Police forces want a driverless patrol robot that walks a beat in squares, stations and parks, records what it sees, and lets people call for help. A specialist maker will build it and sell it through dealers. They service it with hand tools and a lift, so batteries, wheels and body panels must come off without stripping the rest.

The robot works among pedestrians, in rain, on paving and ramps. It must stop before it reaches a person, carry an emergency stop that a standing adult can reach, and let itself be pushed when its battery is flat. Its navigation sensor needs a free view all round, wherever the main camera looks. It travels between sites in a van.

| Need | Target or limit |
|---|---|
| Volume | 100 a year |
| Cost to build | at most €20,000, with tooling spread over three years |
| Length, width, height | at most 1,150, 750, 1,750 mm |
| Mass | at most 140 kg |
| Speed on the level | at least 1.4 m/s |
| Ramps | 12°, wet, up and down |
| Stop from top speed on such a ramp | within 1.7 m |
| Gap it must drive through | 1,300 mm |
| Free circle for turning round | 2,000 mm |
| Uneven paving | 15 mm under one wheel, the others still carrying |
| Push by a person | 150 N, at any height up to 1,400 mm, without falling over |
| Patrol per charge | 8 h at a mean 190 W, 48 V system |
| Weather | IP55 |
| Main camera | 0.3 kg, at least 1,200 mm up; looks all round and 25° up and down |
| Charging dock (existing) | three sprung contacts, one above another, 28 mm apart, the middle one 164 mm above ground; 58 V, 20 A |

**Design reasoning**

**What the street asks**

At the 140 kg limit each wheel carries 140 × 9.81 / 4 = 343 N. I take three times that, 1,030 N, for a bump at the end of the suspension. A wet ramp offers a grip of about 0.4. Dry paving offers about 0.9, which makes turning hard work.

**Moving and turning in a small circle**

1. *Four driven wheels.* Two driven wheels and castors put half the weight on the drives. That gives 0.4 × 0.5 = 0.20 of the weight as thrust, and a 12° ramp needs 0.21.

2. *Skid steering.* Front wheels steered by 35° on a 490 mm wheelbase run on a radius of 490 / sin 35° = 854 mm. Add the nose and a safety margin, and the 2,000 mm circle is too small. Turning on the spot, the robot sweeps only 619 mm from its middle.

3. *Drive size.* On the spot, each wheel pulls 343 × 0.9 × 245/376 × 0.14 m = 28 N m. A 350 W motor gives 1.11 N m; through a 28:1 planetary reducer at 94% that is 29 N m, with 45 N m peak for uneven ground. The ramp needs 10 N m a wheel. At 640°/s the 280 mm tyre runs at 1.56 m/s.

4. *Sprung arms.* A rigid frame would leave uneven paving to the tyres. Each wheel hangs on a 160 mm arm with ±7° of swing, about ±19 mm, and a 10 N/mm coil-over damper. A 15 mm step under one wheel moves each spring by about 4 mm, or 40 N. The S355 arm is 10 mm plate. At the bump its 40 mm neck takes about 85 N m of twist, or 75 MPa of shear.

5. *Wheel bearings.* The reducer's shaft only turns the wheel. Two 6205 bearings 27 mm apart carry it: 1,030 × 61.5 / 27 = 2.3 kN on the outer one, against a static rating near 7.8 kN.

**Standing tall without falling**

6. *Low weight, long wheelbase.* The lightest robot tips first, so I use the specified 110 kg. Its centre of mass is estimated at 350 mm up and within 15 mm of the middle. With the suspension fully pitched it moves 28 mm more. The robot then resists 1,079 N × 0.202 m / 1.4 m = 156 N. A wheelbase under about 475 mm would fail even on the level. The 18 kg battery therefore lies in the bottom of a folded steel tray.

7. *A mast inside loose skins.* A load-bearing body would need thick mouldings and could not be opened easily. Four 30 × 30 aluminium profiles, 774 mm long, stand on the main deck and carry the skirt, torso and head. A 150 N push from ahead puts 150 × 1.074 / (2 × 0.14) = 575 N on each of two M8 foot screws; from a corner, one screw takes up to 715 N.

**A turning camera under a still lidar**

8. *Fixed tube through the neck.* A lidar on the head would turn with every glance; a bracket round the head would cross the camera's view. So a 25 mm stainless tube passes through the hollow pan spindle and holds the lidar still. Its 21 mm bore takes three 4 mm leads. A slip ring feeds the head, so nothing winds up.

9. *Pan.* A 6 kg head at 130 mm radius has 0.10 kg m². Reaching 60°/s in 0.2 s needs 0.5 N m plus seal friction. The 42 mm gearmotor with a 3:1 belt is rated at 3 N m here. Current is limited at 4 N m, where the belt pulls 116 N on a shaft that bears 120 N. The slack side's tension comes on top, so a lower limit must be worked out. Two 6008 bearings carry the spindle.

10. *Tilt.* The camera sits on its tilt axis, so the motor mostly overcomes friction. A 36 mm gearmotor and a 2:1 belt give 1 N m over ±30°.

**Stopping before a person**

11. *Two corner scanners.* One scanner at the nose is blind astern. Two of 270°, at the front right and rear left, cover nearly all round. From 1.56 m/s, with 0.15 s delay and 1 m/s² of braking, the robot needs 234 + 1,217 = 1,451 mm. Lead and margin bring the field to 1,850 mm, within the scanner's 3 m.

12. *One stop chain.* Stop button, switch edge, scanners and wheel speeds feed a safety relay. It removes wheel torque and applies the spring brakes at once, then drops two contactors in series. A key releases the brakes from a buffer supply, for pushing.

**Keeping rain out of a body that opens**

13. *Wet below, dry above.* The wheel bays stay open. The main deck, with a foam edge, glands and drain plugs, separates them from the controllers. Behind the upper and lower rims of skirt and torso stands a 16 or 20 mm lap with a hollow seal, squeezed from 7 to 5 mm.

14. *Formed skins.* Injection tools for six large body halves would be spread over only 300 robots. The cost aim decides for vacuum-formed ABS, 3 mm thick, split front and rear with 2° of draft. The small head needs inner bosses, so its two halves are moulded.

**Energy**

15. *Battery.* 190 W × 8 h = 1,520 Wh. A 48 V, 40 Ah lithium iron phosphate pack holds 1,920 Wh.

**Making**

- Tray, sills, arms, brackets, decks: laser-cut sheet, folded where needed. The tray is welded, and its pivot seats are reamed afterwards in line, because welding moves them.
- Hubs, housings, shafts, spindle: turned from bar.
- Mast posts and bumper rail: sawn stock, drilled.
- Body skins: vacuum-formed and trimmed, so they need draft and separate glued bosses.
- Pods, panels, lugs, bosses: printed PA12, which follows the curved skins without tools.
- Bought: wheels, drives, dampers, bearings, battery, sensors, controllers, gearmotors, belts.

**Assembly and service**

1. Weld, ream and coat the tray.
2. Hang the dampers; slide in the arms with their drives; pin their pivots from outside and their damper ears from inside the tray.
3. Fit the end covers, then the main deck with mast, electronics and waist.
4. Bolt on the pan unit, then the front torso, cap, neck, lidar tube, head and lidar.
5. Close the rear torso, chassis covers, scanners, bumper, charging block and skirts.
6. Bolt on the wheels. Raise the battery from below.

Motor cables hang in loops from the deck, with slack for the arms. Mast cables run between the four posts. A wheel comes off with four bolts, the battery with eight screws.

**Check against the brief**

- Cost: not costed, and must be before release. Formed skins, folded sheet, printed small parts and four equal corners serve it.
- Size: met; 1,028 × 650 × 1,590 mm.
- Mass: to be weighed. Specified at 110 kg; a tally of parts estimates 125 kg.
- Speed: met, 1.56 m/s.
- Ramp: met by calculation, 10 of 29 N m, but not at top speed throughout. At the foot of a ramp the 1,850 mm field meets the slope, so the robot must first slow to 0.8 m/s and its 800 mm field.
- Stop: 1.45 m calculated, using 1 of the 1.8 m/s² that wet grip leaves down 12°; to be tested with worn brakes.
- Person in the way: met by calculation for one who stands, except in the two shaded corners named below. Missed for one who lies down: the scanners look out at least 321 mm up ahead and 270 mm astern. Safety-rated sensing near the ground must be added at both ends.
- Gap: met, 1,150 mm, since the fields reach 250 mm past each tyre.
- Turning circle: met, 1,800 mm with fields clear.
- Paving: met by calculation.
- Push: to be tested; 156 N by calculation, which leaves little to spare. On a 12° ramp it is missed: 1,079 × (0.202 × cos 12° − 0.35 × sin 12°) / 1.4 = 96 N. Low ballast and a longer wheelbase must be worked out, within 140 kg and 1,150 mm, with springs and turning torque to suit.
- Patrol: to be tested; 21% of the charge is spare when new.
- IP55: to be tested.
- Camera: met; 1,346 mm up at full sink, all round, ±30°.
- Dock: bars sit at the given heights. They are 10 mm tall and the body sinks 1 mm for each 4 kg, so contact is to be tested.
- Emergency stop: 1,128 mm up, but only at the tail. A second button must go on the chest, so the call panel has to grow.
- Call for help: met; button 913 mm up, microphone and speakers.
- Lidar view: met; its window starts 1,528 mm up, above all else.
- Pushing when flat: the buffer opens the brakes for 40 Wh / (24 V × 1.2 A) = 1.4 h; the force to turn four reducers is to be measured.
- Van: lashing points are missing and must be added to the tray.

Trade-offs still open:

- The body shades a narrow wedge at two corners, which ultrasonic sensors watch. Safety-rated sensors must replace these, at some cost, on a safety relay with more inputs: stop button, switch edge and two scanners fill its four.
- The switch edge yields 45 mm, less than the 69 mm worst stop at 0.25 m/s, so it only backs up the scanners. Creeping must slow to 0.15 m/s, where the stop takes 23 + 11 = 34 mm and leaves some room for weaker brakes. The tail has none.
- The front torso must be sprung wide to pass the cap. Whether 3 mm ABS stands that at each service must be worked out.
- A chassis cover comes off only after its skirt, scanner and wheels, and the front one after the bumper too. For these two panels the need for quick removal is missed. Will the buyer accept this, or pay for covers divided and fixed so that each part comes off alone, with more seams to seal?

For the buyer: the model that follows still lacks these changes. Ramp stability, the front stop button, the sensing near the ground, the two corner sensors, the slower creep, the pan drive's lower current limit and the lashing points hold up its release. So do the chassis covers, until the buyer has answered.

design.py (build123d, millimetres) builds the pieces and their assembly, and ends with product, the parts list, where each made piece names the folder of its shop programs. Its other words: bodies: what moves as one, the first standing still; joins: how the copies of a body hold; joints: a tree, each at 0 in the pose drawn; stops: copies that meet at the end of a range; loops: pins that close a linkage; couples: gears, screws, belts and cables; rolls: how it runs on the floor; springs: their two ends; cables: drawn only; order: each copy with the way it comes from, and how far; show: about six seconds of the product at work; along: threaded on before the wire is fixed; bends: pressed aside as the other moves; yearly: how many are made in a year; spec: the ratings, loads, sizes and flows of such a product; drives: what moves each axis; tools: tool points with their payload. Part 1 of 5:

FILE: design.py
"""Police patrol robot: four sprung, driven wheels, a panning head with a tilting camera, and a fixed lidar. +y is forward."""
import functools
import math

from build123d import *


# ---- Skin. Rows: z, half width, tail y, nose y
CHASSIS = ((100, 322, -432, 446, 2.75, 3.1), (200, 313, -440, 452, 2.75, 3.1), (290, 293, -438, 454, 2.85, 3.2), (370, 268, -424, 448, 2.95, 3.4))
SKIRT = ((370, 268, -424, 448, 2.95, 3.4), (424, 258.5, -395, 421, 3.0, 3.4), (505, 244.2, -336, 368, 3.05, 3.4), (613, 225.2, -263, 300, 3.1, 3.5), (694, 211, -230, 262, 3.15, 3.6))
BELT = ((694, 213, -232, 264, 3.15, 3.6), (738, 207, -227, 256, 3.15, 3.6))  # its lower edge drips outside the skirt's rim
TORSO = ((738, 205, -225, 254, 3.1, 3.6), (1190, 164, -212, 206, 2.9, 3.3))
POD_BED = tuple((*row[:3], 900, row[4], 6) for row in TORSO)  # lets the front half slide in under the pods
SEAM_Y, WALL = 20, 3
SEAM_GAP, SEAM_FOAM, TAPE, TAPE_GAP = 2, 3, 2, 1.4  # foam strip and tape, squeezed by 33 and 30%
STRIP_W, STRIP_LAP, STRIP_BUTT, FOAM_W = 32, 10, 1.2, 6
LAP_H, LAP_GAP, LEDGE_RISE, LAP_EDGE, RIDGE_W, RIDGE_DRAFT = 20, 5, 3, 7, 17, 5  # a lap stands so high and so far behind each level rim of skirt and torso
LAP_SEAL = (14, 7, 11)  # base, height and crown of the hollow seal on a lap, squeezed by 29%
SEAL_ABOVE, SEAL_BELOW = 8.5, 5  # its middle lies so far from a shell's lower rim, and from its upper one, over which it sheds
LAP_DEPTH = WALL + LAP_GAP
DRAFT = 2  # at the seam
TRIM, BOND = 10, 0.05  # formed beyond a rim; glue line
SHOULDER_Z, SHOULDER_SLOPE = 1136, 13
CAP_H, CAP_INSET, COLLAR_Z, COLLAR_R, COLLAR_SLOPE, CAP_EDGE = 19, 20, 1212, 90, 27, 7
CAP_LAP_H, CAP_NEST, CAP_OPENING, CAP_OPENING_Y = 16, 0.3, (252, 330, 80), -15  # the cap's liner: its lap ends above the stop button's well; its room in the bevel, and its opening
CAP_BUTT = 2  # the torso's seam strips reach so much further into the cap's seal, and stay in it when the torso hangs low
COLLAR_SEAM, COLLAR_SEAM_L, GROOVE, GROOVE_BALL = -29, 24, (1.5, 0.8), 2  # bearing and length; width and depth of a seam line
BELT_EDGE, BELT_OPENING = 6, (236, 310, 30)
ARCH_TURN, ARCH_R, ARCH_U, ARCH_Z = 35, 157, -42, 146  # a little high, to clear the sprung wheel
LAMP_Z, LAMP_H, LAMP_MID, LAMP_GAP, LAMP_END, LAMP_CORNER = 413, 36, 56, 10, 156, 4
LAMP_X = (LAMP_MID + LAMP_GAP + LAMP_END) / 2
LAMP_BOARD, LAMP_PITCH, LAMP_HOLE, LAMP_BOARD_Y = (64, 22, 1.6), 54, 2.5, (-380, -352)  # the middle and the outer boards
LAMP_PLUGS, LENS_LAP = ((0, -6), (10, -6)), 4  # plugs in and out
PANEL_W, PANEL_H, PANEL_PITCH, STOP_PANEL_Z = 98, 196, 94, 1081
CHEST_PANEL_Z, INLAY_LAP, INLAY_RIM, PANEL_HOLE, PANEL_T = 960, 6, 2, 22.5, 4  # holes to IEC 60947-5-1 (22.3 to 22.7)
STOP_WELL, CALL_WELL, CAMERA_WELL = (70, 8), (70, 22), (62, 10)  # the mushroom stands 15 proud of its panel
KEY_SWITCH_Z, DEPTH_CAMERA_Z = 505, 205  # in the nose
SONAR_Z, SONAR_D, SONAR_L = 610, 16, 22
SONAR_BEARINGS = {-1: (-34, -90, -146), 1: (13, 52, 90, 128, 167)}
STEEP_BEARINGS, SONAR_DIP, HOLDER_D = (-90, 52, 90, 128), 27, 25  # where the skirt leans back 25 to 29 degrees, a holder aims the sensor level
POCKET_D, POCKET_TOE, MOUTH_W, MOUTH_L, SCOOP_DEPTH = 14, 10, 18, {-1: 36, 1: 28}, 3
POCKET_SEAT, BOSS_GRIP, BOSS_D, BOSS_FLANGE, BOSS_HOLE, DRIVER_D = 29, 24, 26, 6, 6, 10  # the M4 screw floats 1 each way
POCKETS = {"skirt": (SKIRT, -25, 468, 468), "waist": (TORSO, -34, 798, 798), "shoulder": (TORSO, -41, 1113, 1060)}  # bearing, rear z, front z
LATCH, LATCH_Z, LATCH_BEARING, LATCH_SUNK, LATCH_HOLE = (40, 48, 1.5), 162, -125, 1.4, 4
CHARGE_W, CHARGE_H, CHARGE_T, CHARGE_Z, BAR, BAR_PITCH = 112, 128, 10, 164, (76, 10, 8), 28
BAR_PROUD = 3
BAR_SEAT = CHARGE_T + BAR_PROUD - BAR[2]
TERMINAL, TERMINAL_HOLE = (5, 8, 15, 7), 11  # thread, flats, length and stud of the brass post on each bar, which passes the panel freely
CABLE_LUG, LUG_BARREL, LUG_WASHER = (5.3, 9.5, 1), (5.6, 7.5, 14), (11, 1.2)  # DIN 46234 ring and barrel, DIN 6796 washer
POD_WALL = 2
POD_FACE_X, POD_CROWN_X, POD_FOOT = 218, 226, ((196, 746), (142, 1123))
POD_FOOT_LINE = ((-124, 1090), (-68, 1123), (26, 1123), (80, 1090), (84, 960), (94, 748), (14, 746), (-82, 860), (-113, 965))
POD_FACE_LINE = ((-112, 1080), (-63, 1108), (19, 1108), (68, 1080), (72, 960), (86, 768), (36, 764), (-56, 872), (-91, 965))
POD_CROWN_LINE = ((-104, 1076), (-61, 1100), (17, 1100), (60, 1076), (42, 984), (-2, 956), (-42, 956), (-86, 984))
SPEAKER_AT, GRILLE_D, GRILLE_SUNK = (-22, 1035), 76, 4
POD_SEAM, POD_DIMPLES, DIMPLE_D = ((160, 1000), (POD_FACE_X - 2, 976)), ((203, 959), (52, 825)), 5  # x and z; x and z on the rear flank, y and z on the face
TORSO_DIMPLE, SKIN_DIMPLE = (750, -22), (4, 1.2)  # z and bearing; a drill's point, from 1 above the skin
SPEAKER_D, POD_SCREWS, POD_LEAD = 57, ((1088, -12), (965, -14), (865, -6)), (1035, -10)  # z and bearing
POD_LEAD_D = 12
ANTENNA_AT = (102, 102)
NECK_Y, NECK_D, NECK_Z, NECK_TOP, NECK_SCREW_Z = 10, 116, 1215, 1264, 1238
HEAD_LINE = ((62, 1255), (110, 1265), (152, 1281), (169, 1298), (173, 1335), (169, 1384), (155, 1428), (126, 1456), (84, 1472), (40, 1478))
HEAD_DEPTH, HEAD_FULL = 0.9, 2.4  # depth to width
HEAD_DRAFT, BOSS_DRAFT = 1, 0.6
HEAD_SCREWS = ((102, 1451), (152, 1297))
HEAD_POST_L, HEAD_GAP, HEAD_FOAM, HEAD_HOLE = 50, 1, 1.5, 42
HEAD_POST_Y = HEAD_POST_L - HEAD_GAP
WINDOW, WINDOW_CORNER, WINDOW_Y, WINDOW_ROOM = (126, 120, 3), 30, 124, 1
LIDAR_D, LIDAR_H, LIDAR_Z, LIDAR_BAND = 103, 72, 1518, (10, 57)
CUP_D, CUP_Z, CUP_TOP, HUMP_REACH, HUMP_W = 110, 1481, 1527, 69, 36

# ---- Running gear
WHEEL_X, WHEEL_Y, TYRE_D, TYRE_W, RIM_D, RIM_W = 285, 245, 280, 80, 152, 68
AXLE_Z = TYRE_D / 2
TYRE_RING = (104, 2)  # radius and width of the moulded ring on each sidewall
HUB_PCD, HUB_PILOT, HUB_D, HUB_FACE = 100, 60, 118, 284  # four M8
PIVOT_Y, ARM_X, ARM_T, ARM_W, ARM_SWING = 85, 204, 10, 40, 7
ARM_L, ARM_OUT = WHEEL_Y - PIVOT_Y, ARM_X + ARM_T
DRIVE_SQUARE, DRIVE_PILOT, DRIVE_PCD, DRIVE_SHAFT, DRIVE_L = 60, 50, 70, 14, 190  # 60 mm servo flange
WHEEL_BEARING, SPACER_L, BEARING_X = (25, 52, 15), 12, ARM_OUT + 2  # 6205
HUB_X = BEARING_X + 2 * WHEEL_BEARING[2] + SPACER_L
HUB_L, HOUSING_FLANGE = HUB_FACE + 6 - HUB_X, 8
HUB_WASHER = (17, 40, 6)  # DIN 7349
HUB_KEY, HUB_KEY_Z, HUB_KEY_SEAT, HUB_KEY_TOP = (22, 8, 7), 57, 4, 15.8  # DIN 6885
DRIVE_KEY_W, DRIVE_KEY_TOP, DRIVE_KEY_END, SOCKET_END = 5, 9.3, 14, 24  # DIN 6885
SOCKET_DRILL, KEY_RELIEF = 13, (19.5, 3)  # the keyway runs out in a groove
PIVOT_PIN, DAMPER_PIN, EAR_PIN, PIN_END = (12, 70), (12, 50), (12, 30), (10, 16, 18, 8)  # ISO 7379; thread, its length, head, its height
PIN_SEAT, PIN_BOSS_D, PIN_BOSS_HOLE = 8, 22, 16  # the shoulder lies so deep in a boss that is welded into the tray
PIN_MANDREL, PIN_RELIEF = 11, (13, 1.5)  # boss and sill or lug are welded on a mandrel, then reamed and tapped in line; the reamer runs out in a groove
SILL_W, ARM_BOSS_D, PIVOT_BUSH = 60, 25, (12, 14, 15, 20, 1)
DAMPER_X, DAMPER_EAR, EAR_W, DAMPER_RUN, DAMPER_RISE, DAMPER_STROKE = 189, 58, 28, 75, 100, 50  # the arm uses 40 of the stroke
DAMPER_L, DAMPER_Y, DAMPER_Z = math.hypot(DAMPER_RUN, DAMPER_RISE), WHEEL_Y - DAMPER_RUN, AXLE_Z + DAMPER_EAR + DAMPER_RISE
SPRING_D, SPRING_WIRE, SPRING_FITTED, SPRING_FREE = 29, 3.5, 80, 102  # it runs clear of tray and arm
BUFFER_D, BUFFER_H, BUFFER_STUD, BUFFER_LEVER = 25, 20, 12, 80
BUFFER_SQUEEZE = 5  # the arm meets the rubber at 3 degrees; at the end of its swing, rubber and spring bear three times the wheel's load
SILL_HALF = round(BUFFER_LEVER * math.tan(math.radians(ARM_SWING)) + ARM_W / 2 / math.cos(math.radians(ARM_SWING)) + BUFFER_H - BUFFER_SQUEEZE)

# ---- Frame
PLATE, THIN = 3, 2
CLEAR = {3: 3.4, 4: 4.5, 5: 5.5, 6: 6.6, 8: 9, 10: 10.5}
PITCH = {3: 0.5, 4: 0.7, 5: 0.8, 6: 1, 8: 1.25, 10: 1.5, 12: 1.5, 16: 1.5, 20: 1.5}
CLINCH = {3: (4.2, 6.3, 1.5), 4: (5.4, 7.9, 2), 5: (6.4, 8.7, 2), 6: (8.7, 11, 4)}  # hole, body, height
TRAY_X, TRAY_Z, TRAY_TOP, TRAY_END, FLANGE_X = 170, 80, 320, {-1: -352, 1: 378}, 216
FLOOR_Z, SILL_X = TRAY_Z + PLATE, TRAY_X + SILL_W
TOP_EYE = 2 * (DAMPER_X - TRAY_X)
BAY_Y, BAY_TOP, BEAM_Y, SILL_Y = 200, 232, 186, 182
END_SCREW_IN, END_SCREW_Z, END_SCREW_X = 20, (252, 292), 90
END_ROOM = 0.4  # each side of an end cover, for two coats of powder and the bend's scatter
BATTERY, HATCH_ROOM, CARRIER, CARRIER_SCREWS = (240, 320, 170), 6, (324, 304), [(x, y) for x in (-148, 148) for y in (-138, -55, 55, 138)]
STRAP_W, STRAP_FOOT, STRAP_SCREWS = 60, 145, [(x, y) for x in (-135, 135) for y in (-16, 16)]
PAD, PAD_X, PAD_GAP, BATTERY_TOP = (60, 56, 6), 70, 4, TRAY_Z + BATTERY[2]
LEAD_Z, GROMMET_HOLE = 292, 20
STANDOFF_L, BUMPER_POST_L, CHARGE_RELAY_Z = 80, 85, 242
SCANNER_AT, SCANNER_D, SCANNER_H = {-1: (-253, -422, 226), 1: (213, 448, 277)}, 80, 82
SCANNER_BOLTS, SCANNER_BOLT_Z, SCANNER_WEB, SCANNER_PCD, SCANNER_T = (-150, -106), 24, 45, 56, 4
SCANNER_GUARD, SCANNER_SOCKET = (20, 18), (-48, 5, 14)  # the web runs on so far and so high past the scanner's middle
SCANNER_POST, SCANNER_POST_L, SCANNER_THREAD = (60, 25, 2), SCANNER_AT[1][1] + SCANNER_WEB - TRAY_END[1], 20
CHARGE_BOLTS = [(x, z) for x in (-47, 47) for z in (-44, 44)]
BUMPER_Z, BUMPER_L, RAIL, BUMPER_BOLTS, BUMPER_LEAD = 123, 556, (35, 15), (-125, -45, 45, 125), -85
EDGE_H, EDGE_CARRIER = 75, (14, 2, 27)  # the switch edge leads all that is rigid by 50; its carrier's height, wall and mouth
SWITCH_AT, SWITCH_HOLE, SWITCH_PITCH, SWITCH_BARREL = (0, 284), 34, 48, (31, 79)
DECK_T, DECK_GAP, DECK_SEAL = 6, 3.5, 5
DECK_Z = TRAY_TOP + DECK_T
DECK_SCREWS = [(x, y) for x in (-200, 200) for y in (-265, -90, 90, 285)]
LUG_X, LUG_Y, LUG_T, END_LUG_X, END_LUG_Y = 243, 24, 10, 35, {-1: -388, 1: 412}  # their screws stand clear of the cover's lap
FOOT_LUG_X, STAY_Z, LUG_W = 301, 107, 28
MOTOR_GLANDS = {(sx, sy): (sx * 135, sy * WHEEL_Y) for sy in (-1, 1) for sx in (-1, 1)}
POWER_GLANDS, SIGNAL_GLAND, SCANNER_GLANDS, BUMPER_GLAND = ((-115, 345), (-148, 335)), (60, -150), {-1: (-145, -368), 1: (135, 408)}, (BUMPER_LEAD, 408)
FANS, FAN, FAN_PITCH, FILTER_T = ((-100, -323), (100, 336)), (60, 25), 50, 5
DRAINS, DRAIN_D = ((80, -380), (-45, 393), (-240, -60), (240, -60)), 12  # one at each edge of the deck, flush with its top
POST, POST_X, POST_Y, POST_CORE, POST_WEB, POST_TOP, SLOT_LIP = 30, 95, 70, 6.8, 12, 1100, 2.1  # profile 30, slot 8
POSTS = [(x, NECK_Y + y) for x in (-POST_X, POST_X) for y in (-POST_Y, POST_Y)]
MAST_X = POST_X + POST / 2
WAIST_Z, WAIST_T, WAIST_SCREW_X, WAIST_SCREW_Y, ANGLE_LEG = BELT[1][0] - SEAM_GAP - WALL, 6, 134, 40, 38
WAIST_DECK, LINER_ROOM, LINER_Z = (300, 350, 40), 2, BELT[0][0] - LAP_H
LINER_OPENING = (WAIST_DECK[0] + 2 * LINER_ROOM, WAIST_DECK[1] + 2 * LINER_ROOM, WAIST_DECK[2] + LINER_ROOM)
BRACKET_H, BRACKET_FLANGE = {"skirt": 60, "waist": 30, "shoulder": 30}, (190, 22)
REST_PIN = (4, 24, 0.8)  # ISO 8752: diameter, length, wall. Each bracket and angle stands on two, which set its height on the mast
BOX, BOX_MOUNTS, MOUNT_H, MOUNT_STUD = (150, 240, 84), [(x, y) for x in (-30, 30) for y in (-106, 106)], 15, 10
BOX_SCREW_X, BOX_LIP = 45, 22
POWER_BOARD, POWER_BOARD_AT, BOARD_INSET, BOARD_LIFT = (80, 130, 1.6), (-155, 140), 5, 10
MODULES = {  # length, width, height, sockets
    "Motor driver": (170, 90, 38, 6), "Contactor": (70, 48, 58, 3), "Safety relay": (170, 45, 60, 12), "Converter": (130, 64, 36, 6), "Computer": (190, 120, 56, 4),
    "Router": (190, 56, 32, 11), "Body controller": (190, 56, 32, 14), "Servo driver": (76, 34, 18, 3), "Inertial unit": (56, 34, 18, 1),
    "Charge relay": (110, 50, 36, 2), "Brake release unit": (120, 56, 44, 3), "Skirt junction": (100, 30, 18, 4), "Head contactor": (76, 34, 30, 4),
}

# ---- Protective fields. Speeds in mm/s
TOP_SPEED, WALK_SPEED, CREEP_SPEED, DOCK_SPEED = 1560, 800, 250, 100
STOP_DELAY, BRAKING = 0.15, 1000  # seconds; mm/s2 left down 15 degrees of wet paving (grip 0.4), with the rear wheels skidding and the front brakes worn to 80%
FIELD_MARGIN, FIELD_STEP = 250, 50  # 100 for the scanner's tolerance and 150 for a foot under its plane

# ---- Pan and tilt
TOP_DECK_Z = POST_TOP + DECK_T
PAN_BEARING, PAN_HIGH, SHIM_T, RING_GAP = (40, 68, 15), 1203, 2.5, 1  # 6008; the encoder ring runs so far under the deck
PAN_RING_Z = POST_TOP - RING_GAP
PAN_LOW = PAN_RING_Z + SHIM_T
PAN_HOUSING_D, PAN_FLANGE_D, PAN_PCD, PAN_SPIGOT, CAP_POST_L = 80, 108, 94, 76, 90
PAN_FLANGE_TOP = COLLAR_Z - WALL - CAP_POST_L
SPINDLE_Z, SPINDLE_TOP, SPINDLE_BORE, SPINDLE_FLANGE, SPINDLE_PCD, SPINDLE_THREAD = 1051, 1231, 30, 66, 56, 13
PAN_HUB_TOP, PAN_HUB_FLOOR, PAN_HUB_PCD = 1275, 12, 85  # six M5
PAN_PLATE_DROP, PAN_PLATE_T, PAN_POSTS = 50, 4, [(x, y) for x in (-55, 55) for y in (-62, 45)]
PAN_PLATE_Z = POST_TOP - PAN_PLATE_DROP - PAN_PLATE_T
DRIVER_NOTCH = 8  # two notches in the top deck let a straight driver down to the pan motor's four screws, over all their travel
TUBE_D, TUBE_WALL, TUBE_Z, TUBE_TOP, TUBE_PORT_Z, TUBE_PORT_D, TUBE_BUSH = 25, 2.9, 1014, 1494, 1328, 12, (25, 28, 11.5, 35, 1.5)
TUBE_STOCK, TUBE_JOURNAL, SPINDLE_BUSH_L = 26.9, TUBE_D - 0.03, 20  # DN 20 pipe, turned to 25 f7
TUBE_BUSH_BORE = 25.2  # 25 C11. Pressed in, the acetal bushes keep 0.2 of play, and 0.14 when wet at 60 C
CONE_SEAT, CONE_SCREW = (3, 5.5), (6, 10, 2.25)  # hole and countersink that clock the tube at each end; ISO 4027 thread, length and point
FOOT_PCD, FOOT_FLANGE, FOOT_SCREW_Z, FOOT_HOLE = 54, 8, -20, 5  # the foot floats until the tube has centred it
SEAT_SCREW_Z, SEAT_PORT_Z, SEAT_PORT_D, SEAT_T, LIDAR_PINS, CUP_SCREWS = -52, -15, 10, 8, 88.9, 70
DIAMOND_PIN = (4.01, 3.99, 12, 0.8, 2.8)  # the second pin only sets the lidar's bearing: shank m6, head g6, length, lands, and width toward the first pin
FOOT_R, STEM_R, SEAT_R, CUP_CORD, CUP_GLAND, CUP_COLLAR_Z = 20, 19, 23, 3, (42.6, 4), -30  # the cup's O-ring is squeezed by 23%
BELT_PITCH, BELT_W, BELT_SLOT, PULLEY_HUB, PULLEY_FLANGE, PULLEY_FACE = 3, 9, 4, 7.5, 1.2, 10.3  # HTD 3M
PULLEY_MID, PULLEY_L = PULLEY_HUB + PULLEY_FLANGE + PULLEY_FACE / 2, PULLEY_HUB + 2 * PULLEY_FLANGE + PULLEY_FACE
PAN_TEETH, TILT_TEETH = (72, 24, 100), (48, 24, 110)  # pulley, pinion, belt
PAN_MOTOR = dict(d=42, gear=50, can=67, length=131, shaft=8, flat=3, out=22, boss=25, rise=2.5, pcd=32, screw=4, deep=8)
TILT_MOTOR = dict(d=36, gear=39.5, can=57, length=96.5, shaft=8, flat=3, out=20, boss=22, rise=2.5, pcd=28, screw=3, deep=7)
PAN_RING, TILT_RING, RING_H = (81.5, 56, 40), (40.7, 27, 10), 18  # rim, hub, bore
READER, READER_GAP, READER_SEAT, READER_SCREWS = (25, 35, 10), 0.2, 6.8, ((17.2, -14), (17.2, 14))
CHEEK_X, TAB_Y, TAB_X, TAB_Z, HEAD_DRIVER_Y = 65, 104, 97, (1306, 1374), -62
TILT_Y, TILT_Z, TILT_RANGE, TILT_BEARING, TILT_PULLEY_X = 74, 1365, 30, (10, 15, 4), 67.5  # F6700
CRADLE_X, AXLE_PCD, CAMERA, CAMERA_PITCH = 52, 20, (50, 84, 56), 30
CRADLE_SKIM, CRADLE_LEG, TILT_SHIM, AXLE_FLAT, AXLE_FLAT_Z = 0.5, 18, 0.5, 4.5, 16
TILT_BEARING_X = CHEEK_X - PLATE - 0.8
SLIP_D, SLIP_H, SLIP_LIFT, SLIP_PEG_R = 52, 28, 2, 32  # the case hangs on its own bearings, so far above the head's floor
SLIP_PEG, SLIP_FORK = (3.2, 6, 10), (14, 39, 1.5, 6.3)  # the sleeve that takes the case round; width, reach, thickness and slot of its forked tab

# ---- Half sections of the turned pieces: radius, height and, where an edge is broken
PIVOT_PLAY = 0.4  # each side, for the welded sill
ARM_BOSS_L = SILL_W - PLATE - 2 * (PIVOT_BUSH[4] + PIVOT_PLAY)
BORE_FIT, SHAFT_FIT, BUSH_FIT = 0.02, 0.01, 0.03  # interference of outer rings, inner rings and plastic bushes
WHEEL_SEAT, PAN_SEAT, TILT_SEAT = (WHEEL_BEARING[1] - BORE_FIT) / 2, (PAN_BEARING[1] - BORE_FIT) / 2, (TILT_BEARING[1] - BORE_FIT / 2) / 2
WHEEL_JOURNAL, PAN_JOURNAL = ((size[0] + SHAFT_FIT) / 2 for size in (WHEEL_BEARING, PAN_BEARING))
PAN_SLIDE, TILT_SLIDE = ((size[0] - 0.02) / 2 for size in (PAN_BEARING, TILT_BEARING))  # what slides on: encoder rings, pulleys, the lower pan bearing, both tilt bearings
PIVOT_SEAT, TUBE_SEAT, SLEEVE_SEAT = ((d - BUSH_FIT) / 2 for d in (PIVOT_BUSH[1], TUBE_BUSH[1], SPINDLE_BORE))
PIN_BOSS_L, PIN_CORE = PIN_SEAT + PIN_END[1], PIN_END[0] - PITCH[PIN_END[0]]
PIN_BOSS = ((PIN_CORE / 2, -PIN_BOSS_L), (PIN_BOSS_D / 2, -PIN_BOSS_L, 1), (PIN_BOSS_D / 2, -PLATE), (PIN_BOSS_HOLE / 2 - 0.1, -PLATE), (PIN_BOSS_HOLE / 2 - 0.1, 0, 0.3),
            (PIVOT_PIN[0] / 2, 0, 0.5), (PIVOT_PIN[0] / 2, -PIN_SEAT), (PIN_CORE / 2, -PIN_SEAT))
ARM_BOSS = ((PIVOT_SEAT, 0, 0.5), (12.4, 0, 0.5), (12.4, ARM_BOSS_L, 0.5), (PIVOT_SEAT, ARM_BOSS_L, 0.5))
CIRCLIP_Z, CIRCLIP_GROOVE = HUB_X - ARM_OUT, (55, 2.15)  # DIN 472
BEARING_HOUSING = ((22, -4, 0.3), (24.99, -4, 0.5), (24.99, 0), (42, 0, 0.5), (42, HOUSING_FLANGE, 0.5), (30.2, HOUSING_FLANGE), (30.2, 56, 0.5), (WHEEL_SEAT, 56, 1), (WHEEL_SEAT, 2), (22, 2))
WHEEL_SHAFT = ((DRIVE_SHAFT / 2, -7, 0.5), (15.5, -7, 0.5), (15.5, 0), (WHEEL_JOURNAL, 0), (WHEEL_JOURNAL, 73, 1), (8, 73), (8, 92, 1.2), (0, 92),
               (0, SOCKET_END), (SOCKET_DRILL / 2, SOCKET_END), (SOCKET_DRILL / 2, SOCKET_END - 3), (DRIVE_SHAFT / 2, SOCKET_END - 3))  # the socket is bored H7, true to the journal
INNER_SPACER = ((12.6, 0, 0.3), (15.5, 0, 0.3), (15.5, SPACER_L, 0.3), (12.6, SPACER_L, 0.3))
OUTER_SPACER = ((23, 0, 0.3), (25.9, 0, 0.3), (25.9, SPACER_L, 0.3), (23, SPACER_L, 0.3))
WHEEL_HUB = ((12.52, 0, 0.5), (17.5, 0, 1.5), (17.5, 16), (HUB_D / 2, 16, 1), (HUB_D / 2, HUB_FACE - HUB_X, 1), (29.95, HUB_FACE - HUB_X), (29.95, HUB_L, 1), (12.52, HUB_L, 0.5))
PAN_HOUSING = ((PAN_SEAT, -5, 0.5), (37.9, -5, 0.5), (37.9, 0), (PAN_FLANGE_D / 2, 0, 0.5), (PAN_FLANGE_D / 2, PAN_FLANGE_TOP - TOP_DECK_Z, 0.5), (PAN_HOUSING_D / 2, PAN_FLANGE_TOP - TOP_DECK_Z),
               (PAN_HOUSING_D / 2, 114, 0.5), (PAN_SEAT, 114, 0.5), (PAN_SEAT, PAN_HIGH - TOP_DECK_Z), (31, PAN_HIGH - TOP_DECK_Z), (31, PAN_LOW + PAN_BEARING[2] - TOP_DECK_Z), (PAN_SEAT, PAN_LOW + PAN_BEARING[2] - TOP_DECK_Z))
PAN_SPACER_L = PAN_HIGH - PAN_LOW - PAN_BEARING[2]
PAN_SPACER = ((20.15, 0, 0.3), (23.5, 0, 0.3), (23.5, PAN_SPACER_L, 0.3), (20.15, PAN_SPACER_L, 0.3))
SPINDLE_SEAT, SPINDLE_L = PAN_HIGH + PAN_BEARING[2] - SPINDLE_Z, SPINDLE_TOP - SPINDLE_Z
PAN_SPINDLE = ((SLEEVE_SEAT, 0, 0.5), (PAN_SLIDE, 0, 1), (PAN_SLIDE, SPINDLE_SEAT - 18), (PAN_JOURNAL, SPINDLE_SEAT - 16), (PAN_JOURNAL, SPINDLE_SEAT),
               (23.5, SPINDLE_SEAT), (23.5, SPINDLE_SEAT + 3), (SPINDLE_FLANGE / 2, SPINDLE_SEAT + 3, 0.5), (SPINDLE_FLANGE / 2, SPINDLE_L, 0.5), (SLEEVE_SEAT, SPINDLE_L, 0.5))
PAN_HUB_L, PAN_HUB_R = PAN_HUB_TOP - SPINDLE_TOP, NECK_D / 2 - WALL - 0.05
PAN_HUB = ((TUBE_SEAT, 0, 0.5), (33.03, 0), (33.03, -2, 0.5), (PAN_HUB_R, -2, 0.5), (PAN_HUB_R, PAN_HUB_L, 1), (36, PAN_HUB_L, 0.5), (36, PAN_HUB_FLOOR), (TUBE_SEAT, PAN_HUB_FLOOR, 0.5))
NECK = ((NECK_D / 2 - WALL, 0, 0.5), (NECK_D / 2, 0, 1), (NECK_D / 2, NECK_TOP - NECK_Z, 0.5), (NECK_D / 2 - WALL, NECK_TOP - NECK_Z, 0.5))
TUBE_FOOT = ((10.5, -35, 1), (FOOT_R, -35, 0.5), (FOOT_R, -FOOT_FLANGE), (33, -FOOT_FLANGE, 0.5), (33, 0, 0.5), (17.4, 0), (17.4, 3, 0.5), (TUBE_D / 2, 3, 0.5), (TUBE_D / 2, TUBE_Z - PAN_PLATE_Z), (10.5, TUBE_Z - PAN_PLATE_Z))
LIDAR_SEAT = ((TUBE_D / 2, -62, 0.5), (STEM_R, -62, 1), (STEM_R, CUP_COLLAR_Z + 0.5), (SEAT_R, CUP_COLLAR_Z + 0.5, 0.5), (SEAT_R, -SEAT_T), (49.5, -SEAT_T, 0.5), (49.5, 0, 0.5),
              (0, 0), (0, -6), (10.5, -6), (10.5, TUBE_TOP - LIDAR_Z), (TUBE_D / 2, TUBE_TOP - LIDAR_Z))
AXLE_SHOULDER, AXLE_L = TILT_BEARING_X - TILT_SHIM - CRADLE_X, 36
TILT_AXLE = ((0, 0), (14, 0, 0.3), (14, 6, 0.3), (6, 6), (6, AXLE_SHOULDER), (TILT_SLIDE, AXLE_SHOULDER), (TILT_SLIDE, AXLE_L, 0.5), (0, AXLE_L))

UP, DOWN, AHEAD, ASTERN = (0, 0, 1), (0, 0, -1), (0, 1, 0), (0, -1, 0)
ON, UNDER = (Align.CENTER, Align.CENTER, Align.MIN), (Align.CENTER, Align.CENTER, Align.MAX)
BOTH = (-1, 1)
END, HAND = {-1: "rear", 1: "front"}, {-1: "left", 1: "right"}


# ================================================================ Features
def facing(at, way, x=None):
    """A place at a point, with its z along way."""
    return Location(Plane(at, x_dir=x, z_dir=way))


def way_of(place):
    return Plane(place).z_dir


def circle_of(pcd, count, z=0, start=45):
    return [Rot(0, 0, start + 360 / count * k) * Pos(pcd / 2, 0, z) for k in range(count)]


def radial(r, z, angles):
    """Places on a round face, looking outward."""
    return [Rot(0, 0, a) * Pos(r, 0, z) * Rot(0, 90, 0) for a in angles]


def holes(places, d, depth):
    with Locations(*places):
        Cylinder(d / 2, depth, align=UNDER, mode=Mode.SUBTRACT)


def blind(places, d, depth):
    """Drilled holes that end in the drill's point."""
    drill = turned(((0, -depth - 0.3 * d), (d / 2, -depth), (d / 2, 0), (0, 0)))
    with Locations(*places):
        add(drill, mode=Mode.SUBTRACT)


def tapped(places, d, depth):
    holes(places, d, depth)
    blind(places, d - PITCH[d], depth + 3)


def broken(section):
    """The corners of a half section, with its chamfers drawn."""
    out = []
    for k, (r, z, *c) in enumerate(section):
        for other in (section[k - 1], section[(k + 1) % len(section)]) if c else ():
            share = c[0] / math.dist((r, z), other[:2])
            out.append((r + (other[0] - r) * share, z + (other[1] - z) * share))
        out += [] if c else [(r, z)]
    return out


def turned(section):
    with BuildPart() as part:
        with BuildSketch(Plane.XZ):
            Polygon(*broken(section), align=None)
        revolve(axis=Axis.Z)
    return part.part


def ring(bore, outside, height, z=0):
    return turned(((bore / 2, z), (outside / 2, z), (outside / 2, z + height), (bore / 2, z + height)))


def folded(plane, t, *middle):
    """The section of a sheet that is folded along the given middle line, with an inside radius of one thickness."""
    with BuildSketch(plane) as section:
        with BuildLine():
            FilletPolyline(*middle, radius=1.5 * t)
        trace(line_width=t)
    return section.sketch


def outline(corners, radius, grow=0):
    with BuildSketch() as shape:
        Polygon(*corners, align=None)
        fillet(shape.vertices(), radius)
        if grow:
            offset(amount=grow)
    return shape.sketch


# ================================================================ Skin
def skin_point(rows, z, bearing, side):
    """A point of the skin. Bearing: 0 right, 90 ahead, -90 astern."""
    weights = [math.prod((z - q[0]) / (r[0] - q[0]) for q in rows if q is not r) for r in rows]
    half, tail, nose, full_tail, full_nose = (sum(w * r[k] for w, r in zip(weights, rows)) for k in range(1, 6))
    depth, n = (nose - SEAM_Y, full_nose) if side > 0 else (SEAM_Y - tail, full_tail)
    c, s = math.cos(math.radians(bearing)), math.sin(math.radians(bearing))
    reach = (abs(c) ** n + abs(s) ** n) ** (-1 / n)
    lean = -1 if rows is POD_BED else side
    return Vector((half - math.tan(math.radians(DRAFT)) * depth * s * reach * lean) * c * reach, SEAM_Y + depth * s * reach, z)


def skin_normal(rows, z, bearing, side):
    p = skin_point(rows, z, bearing, side)
    return (skin_point(rows, z, bearing + 0.01, side) - p).cross(skin_point(rows, z + 0.01, bearing, side) - p).normalized()


def under_skin(rows, z, bearing, side, depth):
    n = skin_normal(rows, z, bearing, side)
    return skin_point(rows, z, bearing, side) - Vector(n.X, n.Y, 0) * (depth / (1 - n.Z ** 2))


def on_skin(rows, z, bearing):
    """A place on the skin, looking outward, with x level."""
    side = 1 if bearing > 0 else -1
    n = skin_normal(rows, z, bearing, side)
    return facing(skin_point(rows, z, bearing, side), n, Vector(UP).cross(n))


def half_loft(sections, sector=False, ruled=False):
    """A loft through open curves, each closed by its chord or by way of the middle."""
    back = lambda p: Wire.make_polygon([p[-1], *[Vector(0, 0, p[0].Z)] * sector, p[0]], close=False).edges()
    return Solid.make_loft([Wire([Edge.make_spline(p, parameters=list(range(len(p)))), *back(p)]) for p in sections], ruled)


def in_line(low, high, z):
    """The section at z of the straight wall through two level sections."""
    return [a + (b - a) * ((z - a.Z) / (b.Z - a.Z)) for a, b in zip(low, high)]


def hoop(points):
    return Wire([Edge.make_spline(points, periodic=True, parameters=list(range(len(points) + 1)))])


@functools.cache
def half_body(rows, side, depth=0):
    """The rear (-1) or front (1) half of a shell's body. With depth: the room so far under the skin, which runs on past rims and seam."""
    low, high = (rows[0][0] - TRIM, rows[-1][0] + TRIM) if depth else (rows[0][0], rows[-1][0])
    past, count = (2 + depth / 10 if depth else -0.04), 3 * len(rows)
    level = lambda skin, z, under: [under_skin(skin, z, side * (-past + (180 + 2 * past) * k / 24), side, under) for k in range(25)]
    up_to = lambda top: half_loft([level(rows, low + (top - low) * i / count, depth) for i in range(count + 1)])
    if rows is not CHASSIS:
        return up_to(high)
    ledge = rows[-1][0] - SEAM_GAP - 0.8 * depth  # the cover steps in on a ledge that sheds outward, and rises behind the skirt
    foot, crest = (level(SKIRT, rows[-1][0] + up, LAP_DEPTH + depth) for up in (0, LAP_H))
    lap = [level(rows, ledge, depth), *[in_line(foot, crest, z) for z in (ledge + LEDGE_RISE, high + LAP_H)]]
    body = up_to(ledge).fuse(half_loft(lap, ruled=True))
    return body.fillet(LAP_EDGE - depth, [min(body.edges(), key=lambda edge: (edge @ 0.5 - lap[0][12]).length)])


ROUND = [(b, 1 if b % 360 < 180 else -1) for b in range(95, 455, 10)]
SHOULDER = Plane(Pos(0, SEAM_Y, SHOULDER_Z) * Rot(-SHOULDER_SLOPE, 0, 0))
CAP = Location(SHOULDER.offset(SEAM_GAP))
COLLAR = CAP.inverse() * Pos(0, NECK_Y, COLLAR_Z)


def arch_plane(sx, sy):
    c, s = math.cos(math.radians(ARCH_TURN)), math.sin(math.radians(ARCH_TURN))
    way = Vector(sx * c, sy * s, 0)
    return Plane((sx * s * ARCH_U, -sy * c * ARCH_U, ARCH_Z), x_dir=Vector(UP).cross(way), z_dir=way)


def end_plane(side, y=0, z=0):
    """An upright plane that looks astern (-1) or ahead (1)."""
    return Plane((0, y, z), x_dir=(-side, 0, 0), z_dir=(0, side, 0))


def pocket(level, sx, sy):
    """The seat of a shell screw, looking out of its pocket."""
    rows, bearing, rear_z, front_z = POCKETS[level]
    way = Vector(math.sin(math.radians(POCKET_TOE)), -math.cos(math.radians(POCKET_TOE)), 0)
    seat = skin_point(rows, rear_z, bearing, -1) - way * POCKET_SEAT
    return facing((sx * seat.X, NECK_Y + sy * (NECK_Y - seat.Y), front_z if sy > 0 else rear_z), (sx * way.X, -sy * way.Y, 0), UP)


def pocket_mouth(level, side):
    """Middle y, z and length of the slot in the shell's wall that takes the nose of a boss."""
    seat = Plane(pocket(level, 1, side))
    outward = Vector(UP).cross(seat.z_dir) * -side
    near, far = (min(pocket_line(level, side, depth), key=lambda p: abs((p - seat.origin).dot(outward) - off)).Y for depth, off in ((WALL, DRIVER_D / 2), (0, -POCKET_D / 2)))
    length = max(round(abs(far - near)) + 8, MOUTH_L[side])
    return round(near + side * (length / 2 - 3), 1), seat.origin.Z, length


def pocket_line(level, side, depth):
    """Points along the right flank at a pocket's height, so far under the skin."""
    return [under_skin(POCKETS[level][0], POCKETS[level][2 + (side > 0)], side * b / 10, side, depth) for b in range(50, 750)]


def cut_pockets(side, *levels):
    for level in levels:
        y, z, length = pocket_mouth(level, side)
        with BuildSketch(Plane.YZ) as mouth:
            with Locations((y, z)):
                SlotOverall(length, MOUTH_W)
        extrude(mouth.sketch, 300, both=True, mode=Mode.SUBTRACT)


def scanner_place(side):
    return Pos(SCANNER_AT[side]) * Rot(0, 0, 90 - 90 * side)


def scanner_bolts(side):
    x, _, z = SCANNER_AT[side]
    return [(x + side * dx, z + SCANNER_BOLT_Z) for dx in SCANNER_BOLTS]


def scanner_post(side):
    """The foot of a scanner's post on the end cover, looking outward."""
    (first, z), (second, _) = scanner_bolts(side)
    return Pos((first + second) / 2, 0, 0) * Location(end_plane(side, TRAY_END[side], z))


POST_WINDOW = (SCANNER_POST[0] + 4, SCANNER_POST[1] + 4, 6)
DEPTH_CAMERA, KEY_SWITCH = on_skin(CHASSIS, DEPTH_CAMERA_Z, 90), on_skin(SKIRT, KEY_SWITCH_Z, 90)


def scanner_lead(side):
    return SCANNER_AT[side][0] - side * 78, SCANNER_AT[side][2] + SCANNER_SOCKET[2]


def end_bolts(side):
    """x and z of the standoffs for the bumper or the charge panel."""
    return [(x, BUMPER_Z) for x in BUMPER_BOLTS] if side > 0 else [(x, CHARGE_Z + z) for x, z in CHARGE_BOLTS]


def cover_holes(side):
    """x, z and diameter of what passes lengthwise through a chassis cover."""
    nose = [(x, BUMPER_Z, 18) for x in BUMPER_BOLTS] + [(BUMPER_LEAD, BUMPER_Z, 18), (*SWITCH_AT, SWITCH_HOLE)]
    return [(*scanner_lead(side), 18)] + (nose if side > 0 else [])


def make_chassis_cover(side):
    with BuildPart() as cover:
        add(half_body(CHASSIS, side))
        add(half_body(CHASSIS, side, WALL), mode=Mode.SUBTRACT)
        split(bisect_by=end_plane(side, SEAM_Y + side * SEAM_GAP / 2))
        for sx in BOTH:
            with BuildSketch(arch_plane(sx, side).offset(200)):
                with Locations((0, -50)):
                    SlotCenterToCenter(100, 2 * ARCH_R, rotation=90)
            extrude(amount=300, mode=Mode.SUBTRACT)
        for x, z, d in cover_holes(side):
            holes([facing((x, side * 500, z), (0, side, 0))], d, 150)
        with BuildSketch(scanner_post(side)):
            RectangleRounded(*POST_WINDOW)
        extrude(amount=SCANNER_POST_L, mode=Mode.SUBTRACT)
        if side > 0:
            through_skin([DEPTH_CAMERA], PANEL_HOLE)
        else:
            with BuildSketch(end_plane(side, -400, CHARGE_Z - 10)):
                RectangleRounded(CHARGE_W + 2, CHARGE_H + 22, 6)
            extrude(amount=60, mode=Mode.SUBTRACT)
            with BuildSketch(Plane(on_skin(CHASSIS, LATCH_Z, LATCH_BEARING)).offset(-LATCH_SUNK)):
                RectangleRounded(LATCH[0] + 0.6, LATCH[1] + 0.6, 3.3)
            extrude(amount=5, mode=Mode.SUBTRACT)
    return cover.part


def lamp_window(k, grow=0):
    """The left (-1), middle (0) or right (1) tail lamp, seen from astern."""
    with BuildSketch() as window:
        with Locations((k * LAMP_X, LAMP_Z)):
            Rectangle((LAMP_END - LAMP_MID - LAMP_GAP if k else 2 * LAMP_MID) + 2 * grow, LAMP_H + 2 * grow)
        if k:
            fillet(window.vertices().filter_by(lambda v: abs(v.X) > LAMP_X), LAMP_H / 2 - 1 + grow)
        fillet(window.vertices().filter_by(lambda v: abs(v.X) < LAMP_X), LAMP_CORNER + grow)
    return end_plane(-1) * window.sketch


def panel_window(side, grow=0):
    with BuildSketch(end_plane(side, SEAM_Y, CHEST_PANEL_Z if side > 0 else STOP_PANEL_Z)) as window:
        SlotOverall(PANEL_H + 2 * grow, PANEL_W + 2 * grow, rotation=90)
    return window.sketch


SONAR_AIM = Pos(0, 2.4, -3.8) * Rot(SONAR_DIP, 0, 0)


def sonar_holes(side, steep):
    return [on_skin(SKIRT, SONAR_Z, bearing) for bearing in SONAR_BEARINGS[side] if (bearing in STEEP_BEARINGS) == steep]


def sonar_places(side):
    return [on_skin(SKIRT, SONAR_Z, bearing) * (SONAR_AIM if bearing in STEEP_BEARINGS else Location()) for bearing in SONAR_BEARINGS[side]]


def make_sonar_holder():
    r = HOLDER_D / 2
    with BuildPart() as holder:
        add(turned(((0, -18), (r - 0.1, -18), (r - 0.1, 0.2), (r + 1, 0.2), (r + 1, 1.1), (0, 1.1))))
        holes([SONAR_AIM * Pos(0, 0, 20)], 19.4, 20)
        holes([SONAR_AIM], SONAR_D, 20)
        holes([SONAR_AIM * Pos(0, 0, -3.5)], 2 * HOLDER_D, 30)
    return holder.part


def pod_places(sx, spots=POD_SCREWS):
    return [on_skin(TORSO, z, bearing if sx > 0 else -180 - bearing) for z, bearing in spots]


TORSO_DIMPLES = [p * Pos(0, 0, 1) for sx in BOTH for p in pod_places(sx, [TORSO_DIMPLE])]


def through_skin(places, d):
    holes([p * Pos(0, 0, WALL) for p in places], d, 4 * WALL)


def make_skirt(side):
    with BuildPart() as skirt:
        add(half_body(SKIRT, side))
        add(half_body(SKIRT, side, WALL), mode=Mode.SUBTRACT)
        cut_pockets(side, "skirt")
        through_skin(sonar_holes(side, False), SONAR_D)
        through_skin(sonar_holes(side, True), HOLDER_D)
        if side > 0:
            through_skin([KEY_SWITCH], PANEL_HOLE)
        for k in (-1, 0, 1) if side < 0 else ():
            extrude(lamp_window(k), 500, mode=Mode.SUBTRACT)
    return skirt.part


def make_torso(side):
    with BuildPart() as torso:
        add(half_body(TORSO, side))
        add(half_body(TORSO, side, WALL), mode=Mode.SUBTRACT)
        with Locations(Location(SHOULDER)):
            Box(600, 700, 200, align=ON, mode=Mode.SUBTRACT)
        cut_pockets(side, "waist", "shoulder")
        extrude(panel_window(side, -INLAY_LAP), 300, mode=Mode.SUBTRACT)
        if side < 0:
            through_skin(pod_places(-1) + pod_places(1), CLEAR[4])
            through_skin(pod_places(-1, [POD_LEAD]) + pod_places(1, [POD_LEAD]), POD_LEAD_D)
            blind(TORSO_DIMPLES, *SKIN_DIMPLE)
    return torso.part


def belt_body(depth=0):
    low, high, top = BELT[0][0] + (-TRIM if depth else SEAM_GAP), BELT[1][0] - SEAM_GAP - depth, BELT[1][0] + LAP_H - depth
    cone = lambda rows, *levels: Solid.make_loft([hoop([under_skin(rows, z, *way, under) for way in ROUND]) for z, under in levels], True)
    outer, inner = LAP_DEPTH + depth, LAP_DEPTH + RIDGE_W - depth
    with BuildPart() as ridge:  # the lap behind the torso's rim
        add(cone(TORSO, (high - 1, outer), (top, outer)))
        add(cone(TORSO, (WAIST_Z - 2, inner + RIDGE_DRAFT), (BELT[1][0] + LAP_H + 1, inner)), mode=Mode.SUBTRACT)
        fillet(ridge.faces().sort_by(Axis.Z)[-1].edges(), LAP_EDGE - depth)
    with BuildPart() as body:
        add(cone(BELT, (low, depth), (high, depth)))
        fillet(body.faces().sort_by(Axis.Z)[-1].edges(), BELT_EDGE - depth)
        add(ridge.part)
    return body.part


def liner_body(depth=0):
    """It follows the top of the skirt, and runs straight on to the belt's flange."""
    foot, rim = ([under_skin(SKIRT, z, *way, LAP_DEPTH + depth) for way in ROUND] for z in (LINER_Z, BELT[0][0]))
    with BuildPart() as body:
        add(Solid.make_loft([hoop(in_line(foot, rim, z)) for z in (LINER_Z - TRIM * bool(depth), WAIST_Z - BOND - depth)], True))
        fillet(body.faces().sort_by(Axis.Z)[-1].edges(), BELT_EDGE - depth)
    return body.part


def make_waist_liner():
    """The lap behind the skirt's upper rim."""
    with BuildPart() as liner:
        add(liner_body())
        add(liner_body(WALL), mode=Mode.SUBTRACT)
        with BuildSketch(Plane((0, NECK_Y, WAIST_Z))):
            RectangleRounded(*LINER_OPENING)
        extrude(amount=-2 * WALL, mode=Mode.SUBTRACT)
    return liner.part


def waist_screws(z):
    return [Pos(sx * WAIST_SCREW_X, NECK_Y + sy * WAIST_SCREW_Y, z) for sx in BOTH for sy in BOTH]


def make_waist_band():
    with BuildPart() as belt:
        add(belt_body())
        add(belt_body(WALL), mode=Mode.SUBTRACT)
        with BuildSketch(Plane((0, NECK_Y, WAIST_Z))):
            RectangleRounded(*BELT_OPENING)
        extrude(amount=WALL, mode=Mode.SUBTRACT)
        holes(waist_screws(WAIST_Z + WALL), CLEAR[5], WALL)
    return belt.part


def shoulder_point(bearing, side, depth, up=0):
    """Where the shoulder plane, raised by up, cuts the torso, so far under its skin."""
    z = SHOULDER_Z
    for _ in range(9):
        p = under_skin(TORSO, z, bearing, side, depth)
        z = SHOULDER_Z + up - (p.Y - SEAM_Y) * math.tan(math.radians(SHOULDER_SLOPE))
    return p


def cap_line(h, depth):
    """The cap's bevel at the height h above its rim, so far under its skin."""
    bevel = math.atan2(CAP_INSET, CAP_H)
    rim = [SHOULDER.to_local_coords(shoulder_point(*way, 0)) for way in ROUND]
    inward = [Vector(UP).cross(rim[(k + 1) % len(rim)] - rim[k - 1]).normalized() for k in range(len(rim))]
    return [Vector(*tuple(p + n * (h * math.tan(bevel) + depth / math.cos(bevel)))[:2], h) for p, n in zip(rim, inward)]

def cap_body(depth=0):
    cone = math.radians(COLLAR_SLOPE)
    top, low = COLLAR_R + depth * (math.tan(cone) - 1 / math.cos(cone)), -TRIM if depth else 0
    with BuildPart() as collar:
        with Locations(COLLAR * Pos(0, 0, -depth)):
            Cone(top + 100 * math.tan(cone), top, 100, align=UNDER)
        fillet(collar.edges().filter_by(GeomType.CIRCLE).sort_by(SortBy.RADIUS)[0], CAP_EDGE - depth)
        split(bisect_by=Plane.XY.offset(CAP_H - 2 * WALL))
    with BuildPart() as body:
        add(Solid.make_loft([hoop(cap_line(h, depth)) for h in (low, CAP_H - depth)], True))
        fillet(body.faces().sort_by(Axis.Z)[-1].edges(), CAP_EDGE - depth)
        add(collar.part)
    return body.part


def collar_seam(sx):
    """The top of a round-bottomed seam line on the collar's flank, looking outward, with x down the flank."""
    return COLLAR * Rot(0, 0, 90 - sx * (90 - COLLAR_SEAM)) * Pos(COLLAR_R, 0, 0) * Rot(0, 90 - COLLAR_SLOPE, 0) * Pos(0, 0, GROOVE_BALL / 2 - GROOVE[1])


def make_shoulder_cap():
    with BuildPart() as groove:
        with BuildSketch(Plane.XZ):
            with Locations((0, -COLLAR_SEAM_L)):
                SlotCenterToCenter(2 * COLLAR_SEAM_L, GROOVE_BALL, rotation=90)
            split(bisect_by=Plane.YZ)
        revolve(axis=Axis.Z)
    with BuildPart() as cap:
        add(cap_body())
        add(cap_body(WALL), mode=Mode.SUBTRACT)
        through_skin([COLLAR], PAN_HOUSING_D + 2 * TAPE_GAP)
        through_skin([COLLAR * p for p in circle_of(PAN_PCD, 4, 0, 0)], CLEAR[5])
        through_skin([Pos(*ANTENNA_AT, CAP_H)], 12.5)
        for sx in BOTH:
            with Locations(collar_seam(sx) * Pos(COLLAR_SEAM_L, 0, 0) * Rot(0, 90, 0)):
                add(groove.part, mode=Mode.SUBTRACT)
    return cap.part


def shoulder_liner_body(depth=0, low=-CAP_LAP_H):
    """It follows the top of the torso, and nests in the cap's bevel."""
    foot, rim = ([shoulder_point(*way, LAP_DEPTH + depth, up) for way in ROUND] for up in (low, 0))
    eaves, top = ([(CAP * Pos(p)).position for p in cap_line(h, WALL + CAP_NEST + depth)] for h in (0, CAP_H - WALL - BOND - depth))
    bevels = [Plane(a, z_dir=(b - a).cross(SHOULDER.z_dir).cross(b - a)) for a, b in zip(eaves, top)]
    knee = [Axis(a, b - a).intersect(bevel) for a, b, bevel in zip(foot, rim, bevels)]
    with BuildPart() as body:
        add(Solid.make_loft([hoop(line) for line in (foot, knee, top)], True))
        fillet([edge for edge in body.edges() if edge.is_closed and SHOULDER.to_local_coords(edge @ 0).Z > low / 2], LAP_EDGE - depth)
    return body.part


def make_shoulder_liner():
    """The lap behind the torso's upper rim."""
    with BuildPart() as liner:
        add(shoulder_liner_body())
        add(shoulder_liner_body(WALL, -CAP_LAP_H - TRIM), mode=Mode.SUBTRACT)
        with BuildSketch(Plane(CAP * Pos(0, CAP_OPENING_Y))):
            RectangleRounded(*CAP_OPENING)
        extrude(amount=CAP_H, mode=Mode.SUBTRACT)
    return liner.part


def inlay(rows, side, window):
    """A plug that fills a window of a shell from outside. Its rim lies on the skin, so that the wall bears a blow on the button and the glue only seals."""
    with BuildPart() as rim:
        extrude(window(0), 500)
        add(half_body(rows, side, -BOND), mode=Mode.SUBTRACT)
    with BuildPart() as plug:
        extrude(window(-INLAY_LAP - 0.5), 500)
        add(half_body(rows, side, WALL + 1), mode=Mode.SUBTRACT)
        add(rim.part)
        add(half_body(rows, side, -INLAY_RIM), mode=Mode.INTERSECT)
    return plug.part


def lamp_place(k):
    return Pos(k * LAMP_X, 0, 0) * Location(end_plane(-1, LAMP_BOARD_Y[abs(k)], LAMP_Z))


def lens_prism(k, grow, depth):
    """The lamp's outline, with draft, out to so far under the skin."""
    with BuildPart() as prism:
        extrude(Pos(0, LAMP_BOARD_Y[abs(k)] + 12, 0) * lamp_window(k, grow), 80, taper=BOSS_DRAFT)
        add(half_body(SKIRT, -1, depth), mode=Mode.INTERSECT)
    return prism.part


def lens_outside(k):
    """The lens and the lap that is bonded behind the skirt."""
    return [lens_prism(k, -0.4, -1), lens_prism(k, LENS_LAP, WALL + BOND)]


def lens_posts(k):
    """They carry the lamp board."""
    feet = [lamp_place(k) * p for p in circle_of(LAMP_PITCH, 2, 0, 0)]
    with BuildPart() as posts:
        with Locations(*feet):
            Cone(2.2, 2.2 + 60 * math.tan(math.radians(BOSS_DRAFT)), 60, align=ON)
            Cone(0.87, 0.87 - 6 * math.tan(math.radians(BOSS_DRAFT)), 6, align=ON, mode=Mode.SUBTRACT)
        add(half_body(SKIRT, -1, 1), mode=Mode.INTERSECT)
    return posts.part


def lens_room(k):
    return [half_body(SKIRT, -1, WALL + 2), lens_prism(k, -2.5, 2)]


def make_tail_lens(k):
    with BuildPart() as lens:
        add(lens_outside(k))
        for room in lens_room(k):
            add(room, mode=Mode.SUBTRACT)
        add(lens_posts(k))
    return lens.part


def well_size(side, button):
    return (CALL_WELL if side > 0 else STOP_WELL) if button else CAMERA_WELL


def well(side, button):
    """The floor of the button's or the camera's well in a panel. The stop button lies above its camera, the call button below."""
    z = (CHEST_PANEL_Z if side > 0 else STOP_PANEL_Z) - side * (1 if button else -1) * PANEL_PITCH / 2
    return Location(end_plane(side, round(skin_point(TORSO, z, 90 * side, side).Y) - side * well_size(side, button)[1], z))


MICROPHONE = on_skin(TORSO, CHEST_PANEL_Z + 2, 90) * Pos(0, 0, -2)


def make_panel(side):
    with BuildPart() as panel:
        add(inlay(TORSO, side, functools.partial(panel_window, side)))
        for button in (True, False):
            d, depth = well_size(side, button)
            with BuildPart() as cup:
                with Locations(well(side, button) * Pos(0, 0, -PANEL_T)):
                    Cylinder(d / 2 + WALL, 2 * depth + PANEL_T, align=ON)
                add(half_body(TORSO, side, WALL), mode=Mode.INTERSECT)
            with Locations(well(side, button)):
                Cylinder(d / 2, 2 * depth, align=ON, mode=Mode.SUBTRACT)
            holes([well(side, button)], PANEL_HOLE, PANEL_T)
        if side > 0:
            holes([MICROPHONE], 10.4, 6)
            holes([MICROPHONE * Pos(0, 0, 5)], 3, 6)
    return panel.part


def make_shell_boss(level, sx, sy):
    """Its nose lines the slot in the shell, which locates it; the flange and the trough behind it are primed and bonded to the wall."""
    rows, seat, (y, z, length) = POCKETS[level][0], pocket(level, sx, sy), pocket_mouth(level, sy)
    with BuildPart() as nose:
        with BuildSketch(Plane.YZ):
            with Locations((y, z)):
                SlotOverall(length - 0.5, MOUTH_W - 0.5)
            with Locations((y - sy * length / 2, z)):
                Rectangle(MOUTH_W, MOUTH_W, mode=Mode.SUBTRACT)  # it ends square beside the pocket
        extrude(amount=sx * 300)
        add(half_body(rows, sy, WALL + 1), mode=Mode.SUBTRACT)
        add(half_body(rows, sy), mode=Mode.INTERSECT)

    def trough(start, d, mode):
        with BuildSketch(seat * Pos(0, sx * sy * BOSS_D, start)) as section:
            SlotCenterToCenter(2 * BOSS_D, d, rotation=90)
        extrude(section.sketch, 140, mode=mode)

    deep, tip = (min(pocket_line(level, sy, depth - POCKET_D / 2 + 1), key=lambda p: abs(p.Y - y - sy * run)) for depth, run in ((SCOOP_DEPTH, 0), (0, length / 2)))
    with BuildPart() as boss:
        with BuildSketch(Plane.YZ.offset(seat.position.X - sx * BOSS_D)):  # the flange
            with Locations((y, z)):
                SlotOverall(length + 16, MOUTH_W + 16)
        extrude(amount=sx * 300)
        add(half_body(rows, sy, WALL + BOSS_FLANGE), mode=Mode.SUBTRACT)
        trough(-BOSS_GRIP, BOSS_D, Mode.ADD)
        add(half_body(rows, sy, WALL + BOND), mode=Mode.INTERSECT)
        add(nose.part)
        trough(0, POCKET_D, Mode.SUBTRACT)
        holes([seat], BOSS_HOLE, BOSS_GRIP)
        scoop = facing((sx * tip.X, tip.Y, z), (sx * (tip - deep).X, (tip - deep).Y, 0))  # the pocket runs out in it
        holes([scoop * Pos(0, 0, 10)], POCKET_D - 2, (tip - deep).length + 14)
    return boss.part


def end_lug_screws(side):
    return [Pos(sx * END_LUG_X, END_LUG_Y[side], DECK_Z + LUG_T) for sx in BOTH]


def make_end_lug(side):
    y = END_LUG_Y[side]
    with BuildPart() as lug:
        with BuildSketch(Plane.YZ):
            Polygon(*[(y + side * dy, DECK_Z + dz) for dy, dz in ((-10, 0), (50, 0), (50, 30), (24, 30), (18, LUG_T), (-10, LUG_T))][::side], align=None)
        extrude(amount=END_LUG_X + 12, both=True)
        holes(end_lug_screws(side), CLEAR[5], LUG_T)
        add(half_body(CHASSIS, side, WALL + BOND), mode=Mode.INTERSECT)
    return lug.part


def side_lug_place(sx, sy, x=LUG_X, z=DECK_Z):
    return Pos(sx * x, SEAM_Y + sy * LUG_Y, z) * Rot(0, 0, 90 - 90 * sx + sx * sy * DRAFT)


def make_side_lug(x=LUG_X, z=DECK_Z, hole=CLEAR[5]):
    lean = LUG_Y * math.tan(math.radians(DRAFT))
    wall = [(under_skin(CHASSIS, z + up, 0, 1, WALL + 2 * BOND).X - lean - x, up) for up in (0, 15, 30)]
    with BuildPart() as lug:
        with BuildSketch(Plane.XZ):
            with BuildLine():
                ThreePointArc(*wall)
                Polyline(wall[2], (10, 30), (8, LUG_T), (-9, LUG_T), (-9, 0), wall[0])
            make_face()
        extrude(amount=LUG_W / 2, both=True)
        holes([Pos(0, 0, LUG_T)], hole, LUG_T)
    return lug.part


def make_foot_lug():
    """Ties the cover's lower edge to the stay on the sill."""
    return make_side_lug(FOOT_LUG_X, STAY_Z, 5)


def seam_line(rows):
    """A seam's strip butts on the level seals, and ends outside the lap below it."""
    low, high = rows[0][0] + SEAL_ABOVE + LAP_SEAL[0] / 2, min(rows[-1][0], SHOULDER_Z + CAP_BUTT) - SEAL_BELOW - LAP_SEAL[0] / 2
    return [under_skin(rows, z, 0, 1, WALL) for z in (low - STRIP_BUTT, high + STRIP_BUTT)]


def seam_place(rows, sx, under):
    """The middle of a strip, so far behind the wall, with x up the seam and y forward."""
    low, high = (Vector(sx * p.X, SEAM_Y, p.Z) for p in seam_line(rows))
    along = (high - low).normalized()
    across = Vector(-sx * math.tan(math.radians(DRAFT)), 1, 0)
    return facing((low + high) / 2, along.cross(across), along) * Pos(0, STRIP_W / 2 - STRIP_LAP, sx * under)


def make_seam_strip(rows, thick=THIN):
    """The strip behind a seam, or its foam tape. The rear half's draft squeezes the lap."""
    low, high = seam_line(rows)
    x, y, fall = round((high - low).length) / 2, STRIP_W / 2, math.tan(math.radians(SHOULDER_SLOPE if rows is TORSO else 0))
    with BuildPart() as strip:
        extrude(outline(((-x, -y), (x + fall * STRIP_LAP, -y), (x - fall * (STRIP_W - STRIP_LAP), y), (-x, y)), 2), thick / 2, both=True)
    return strip.part
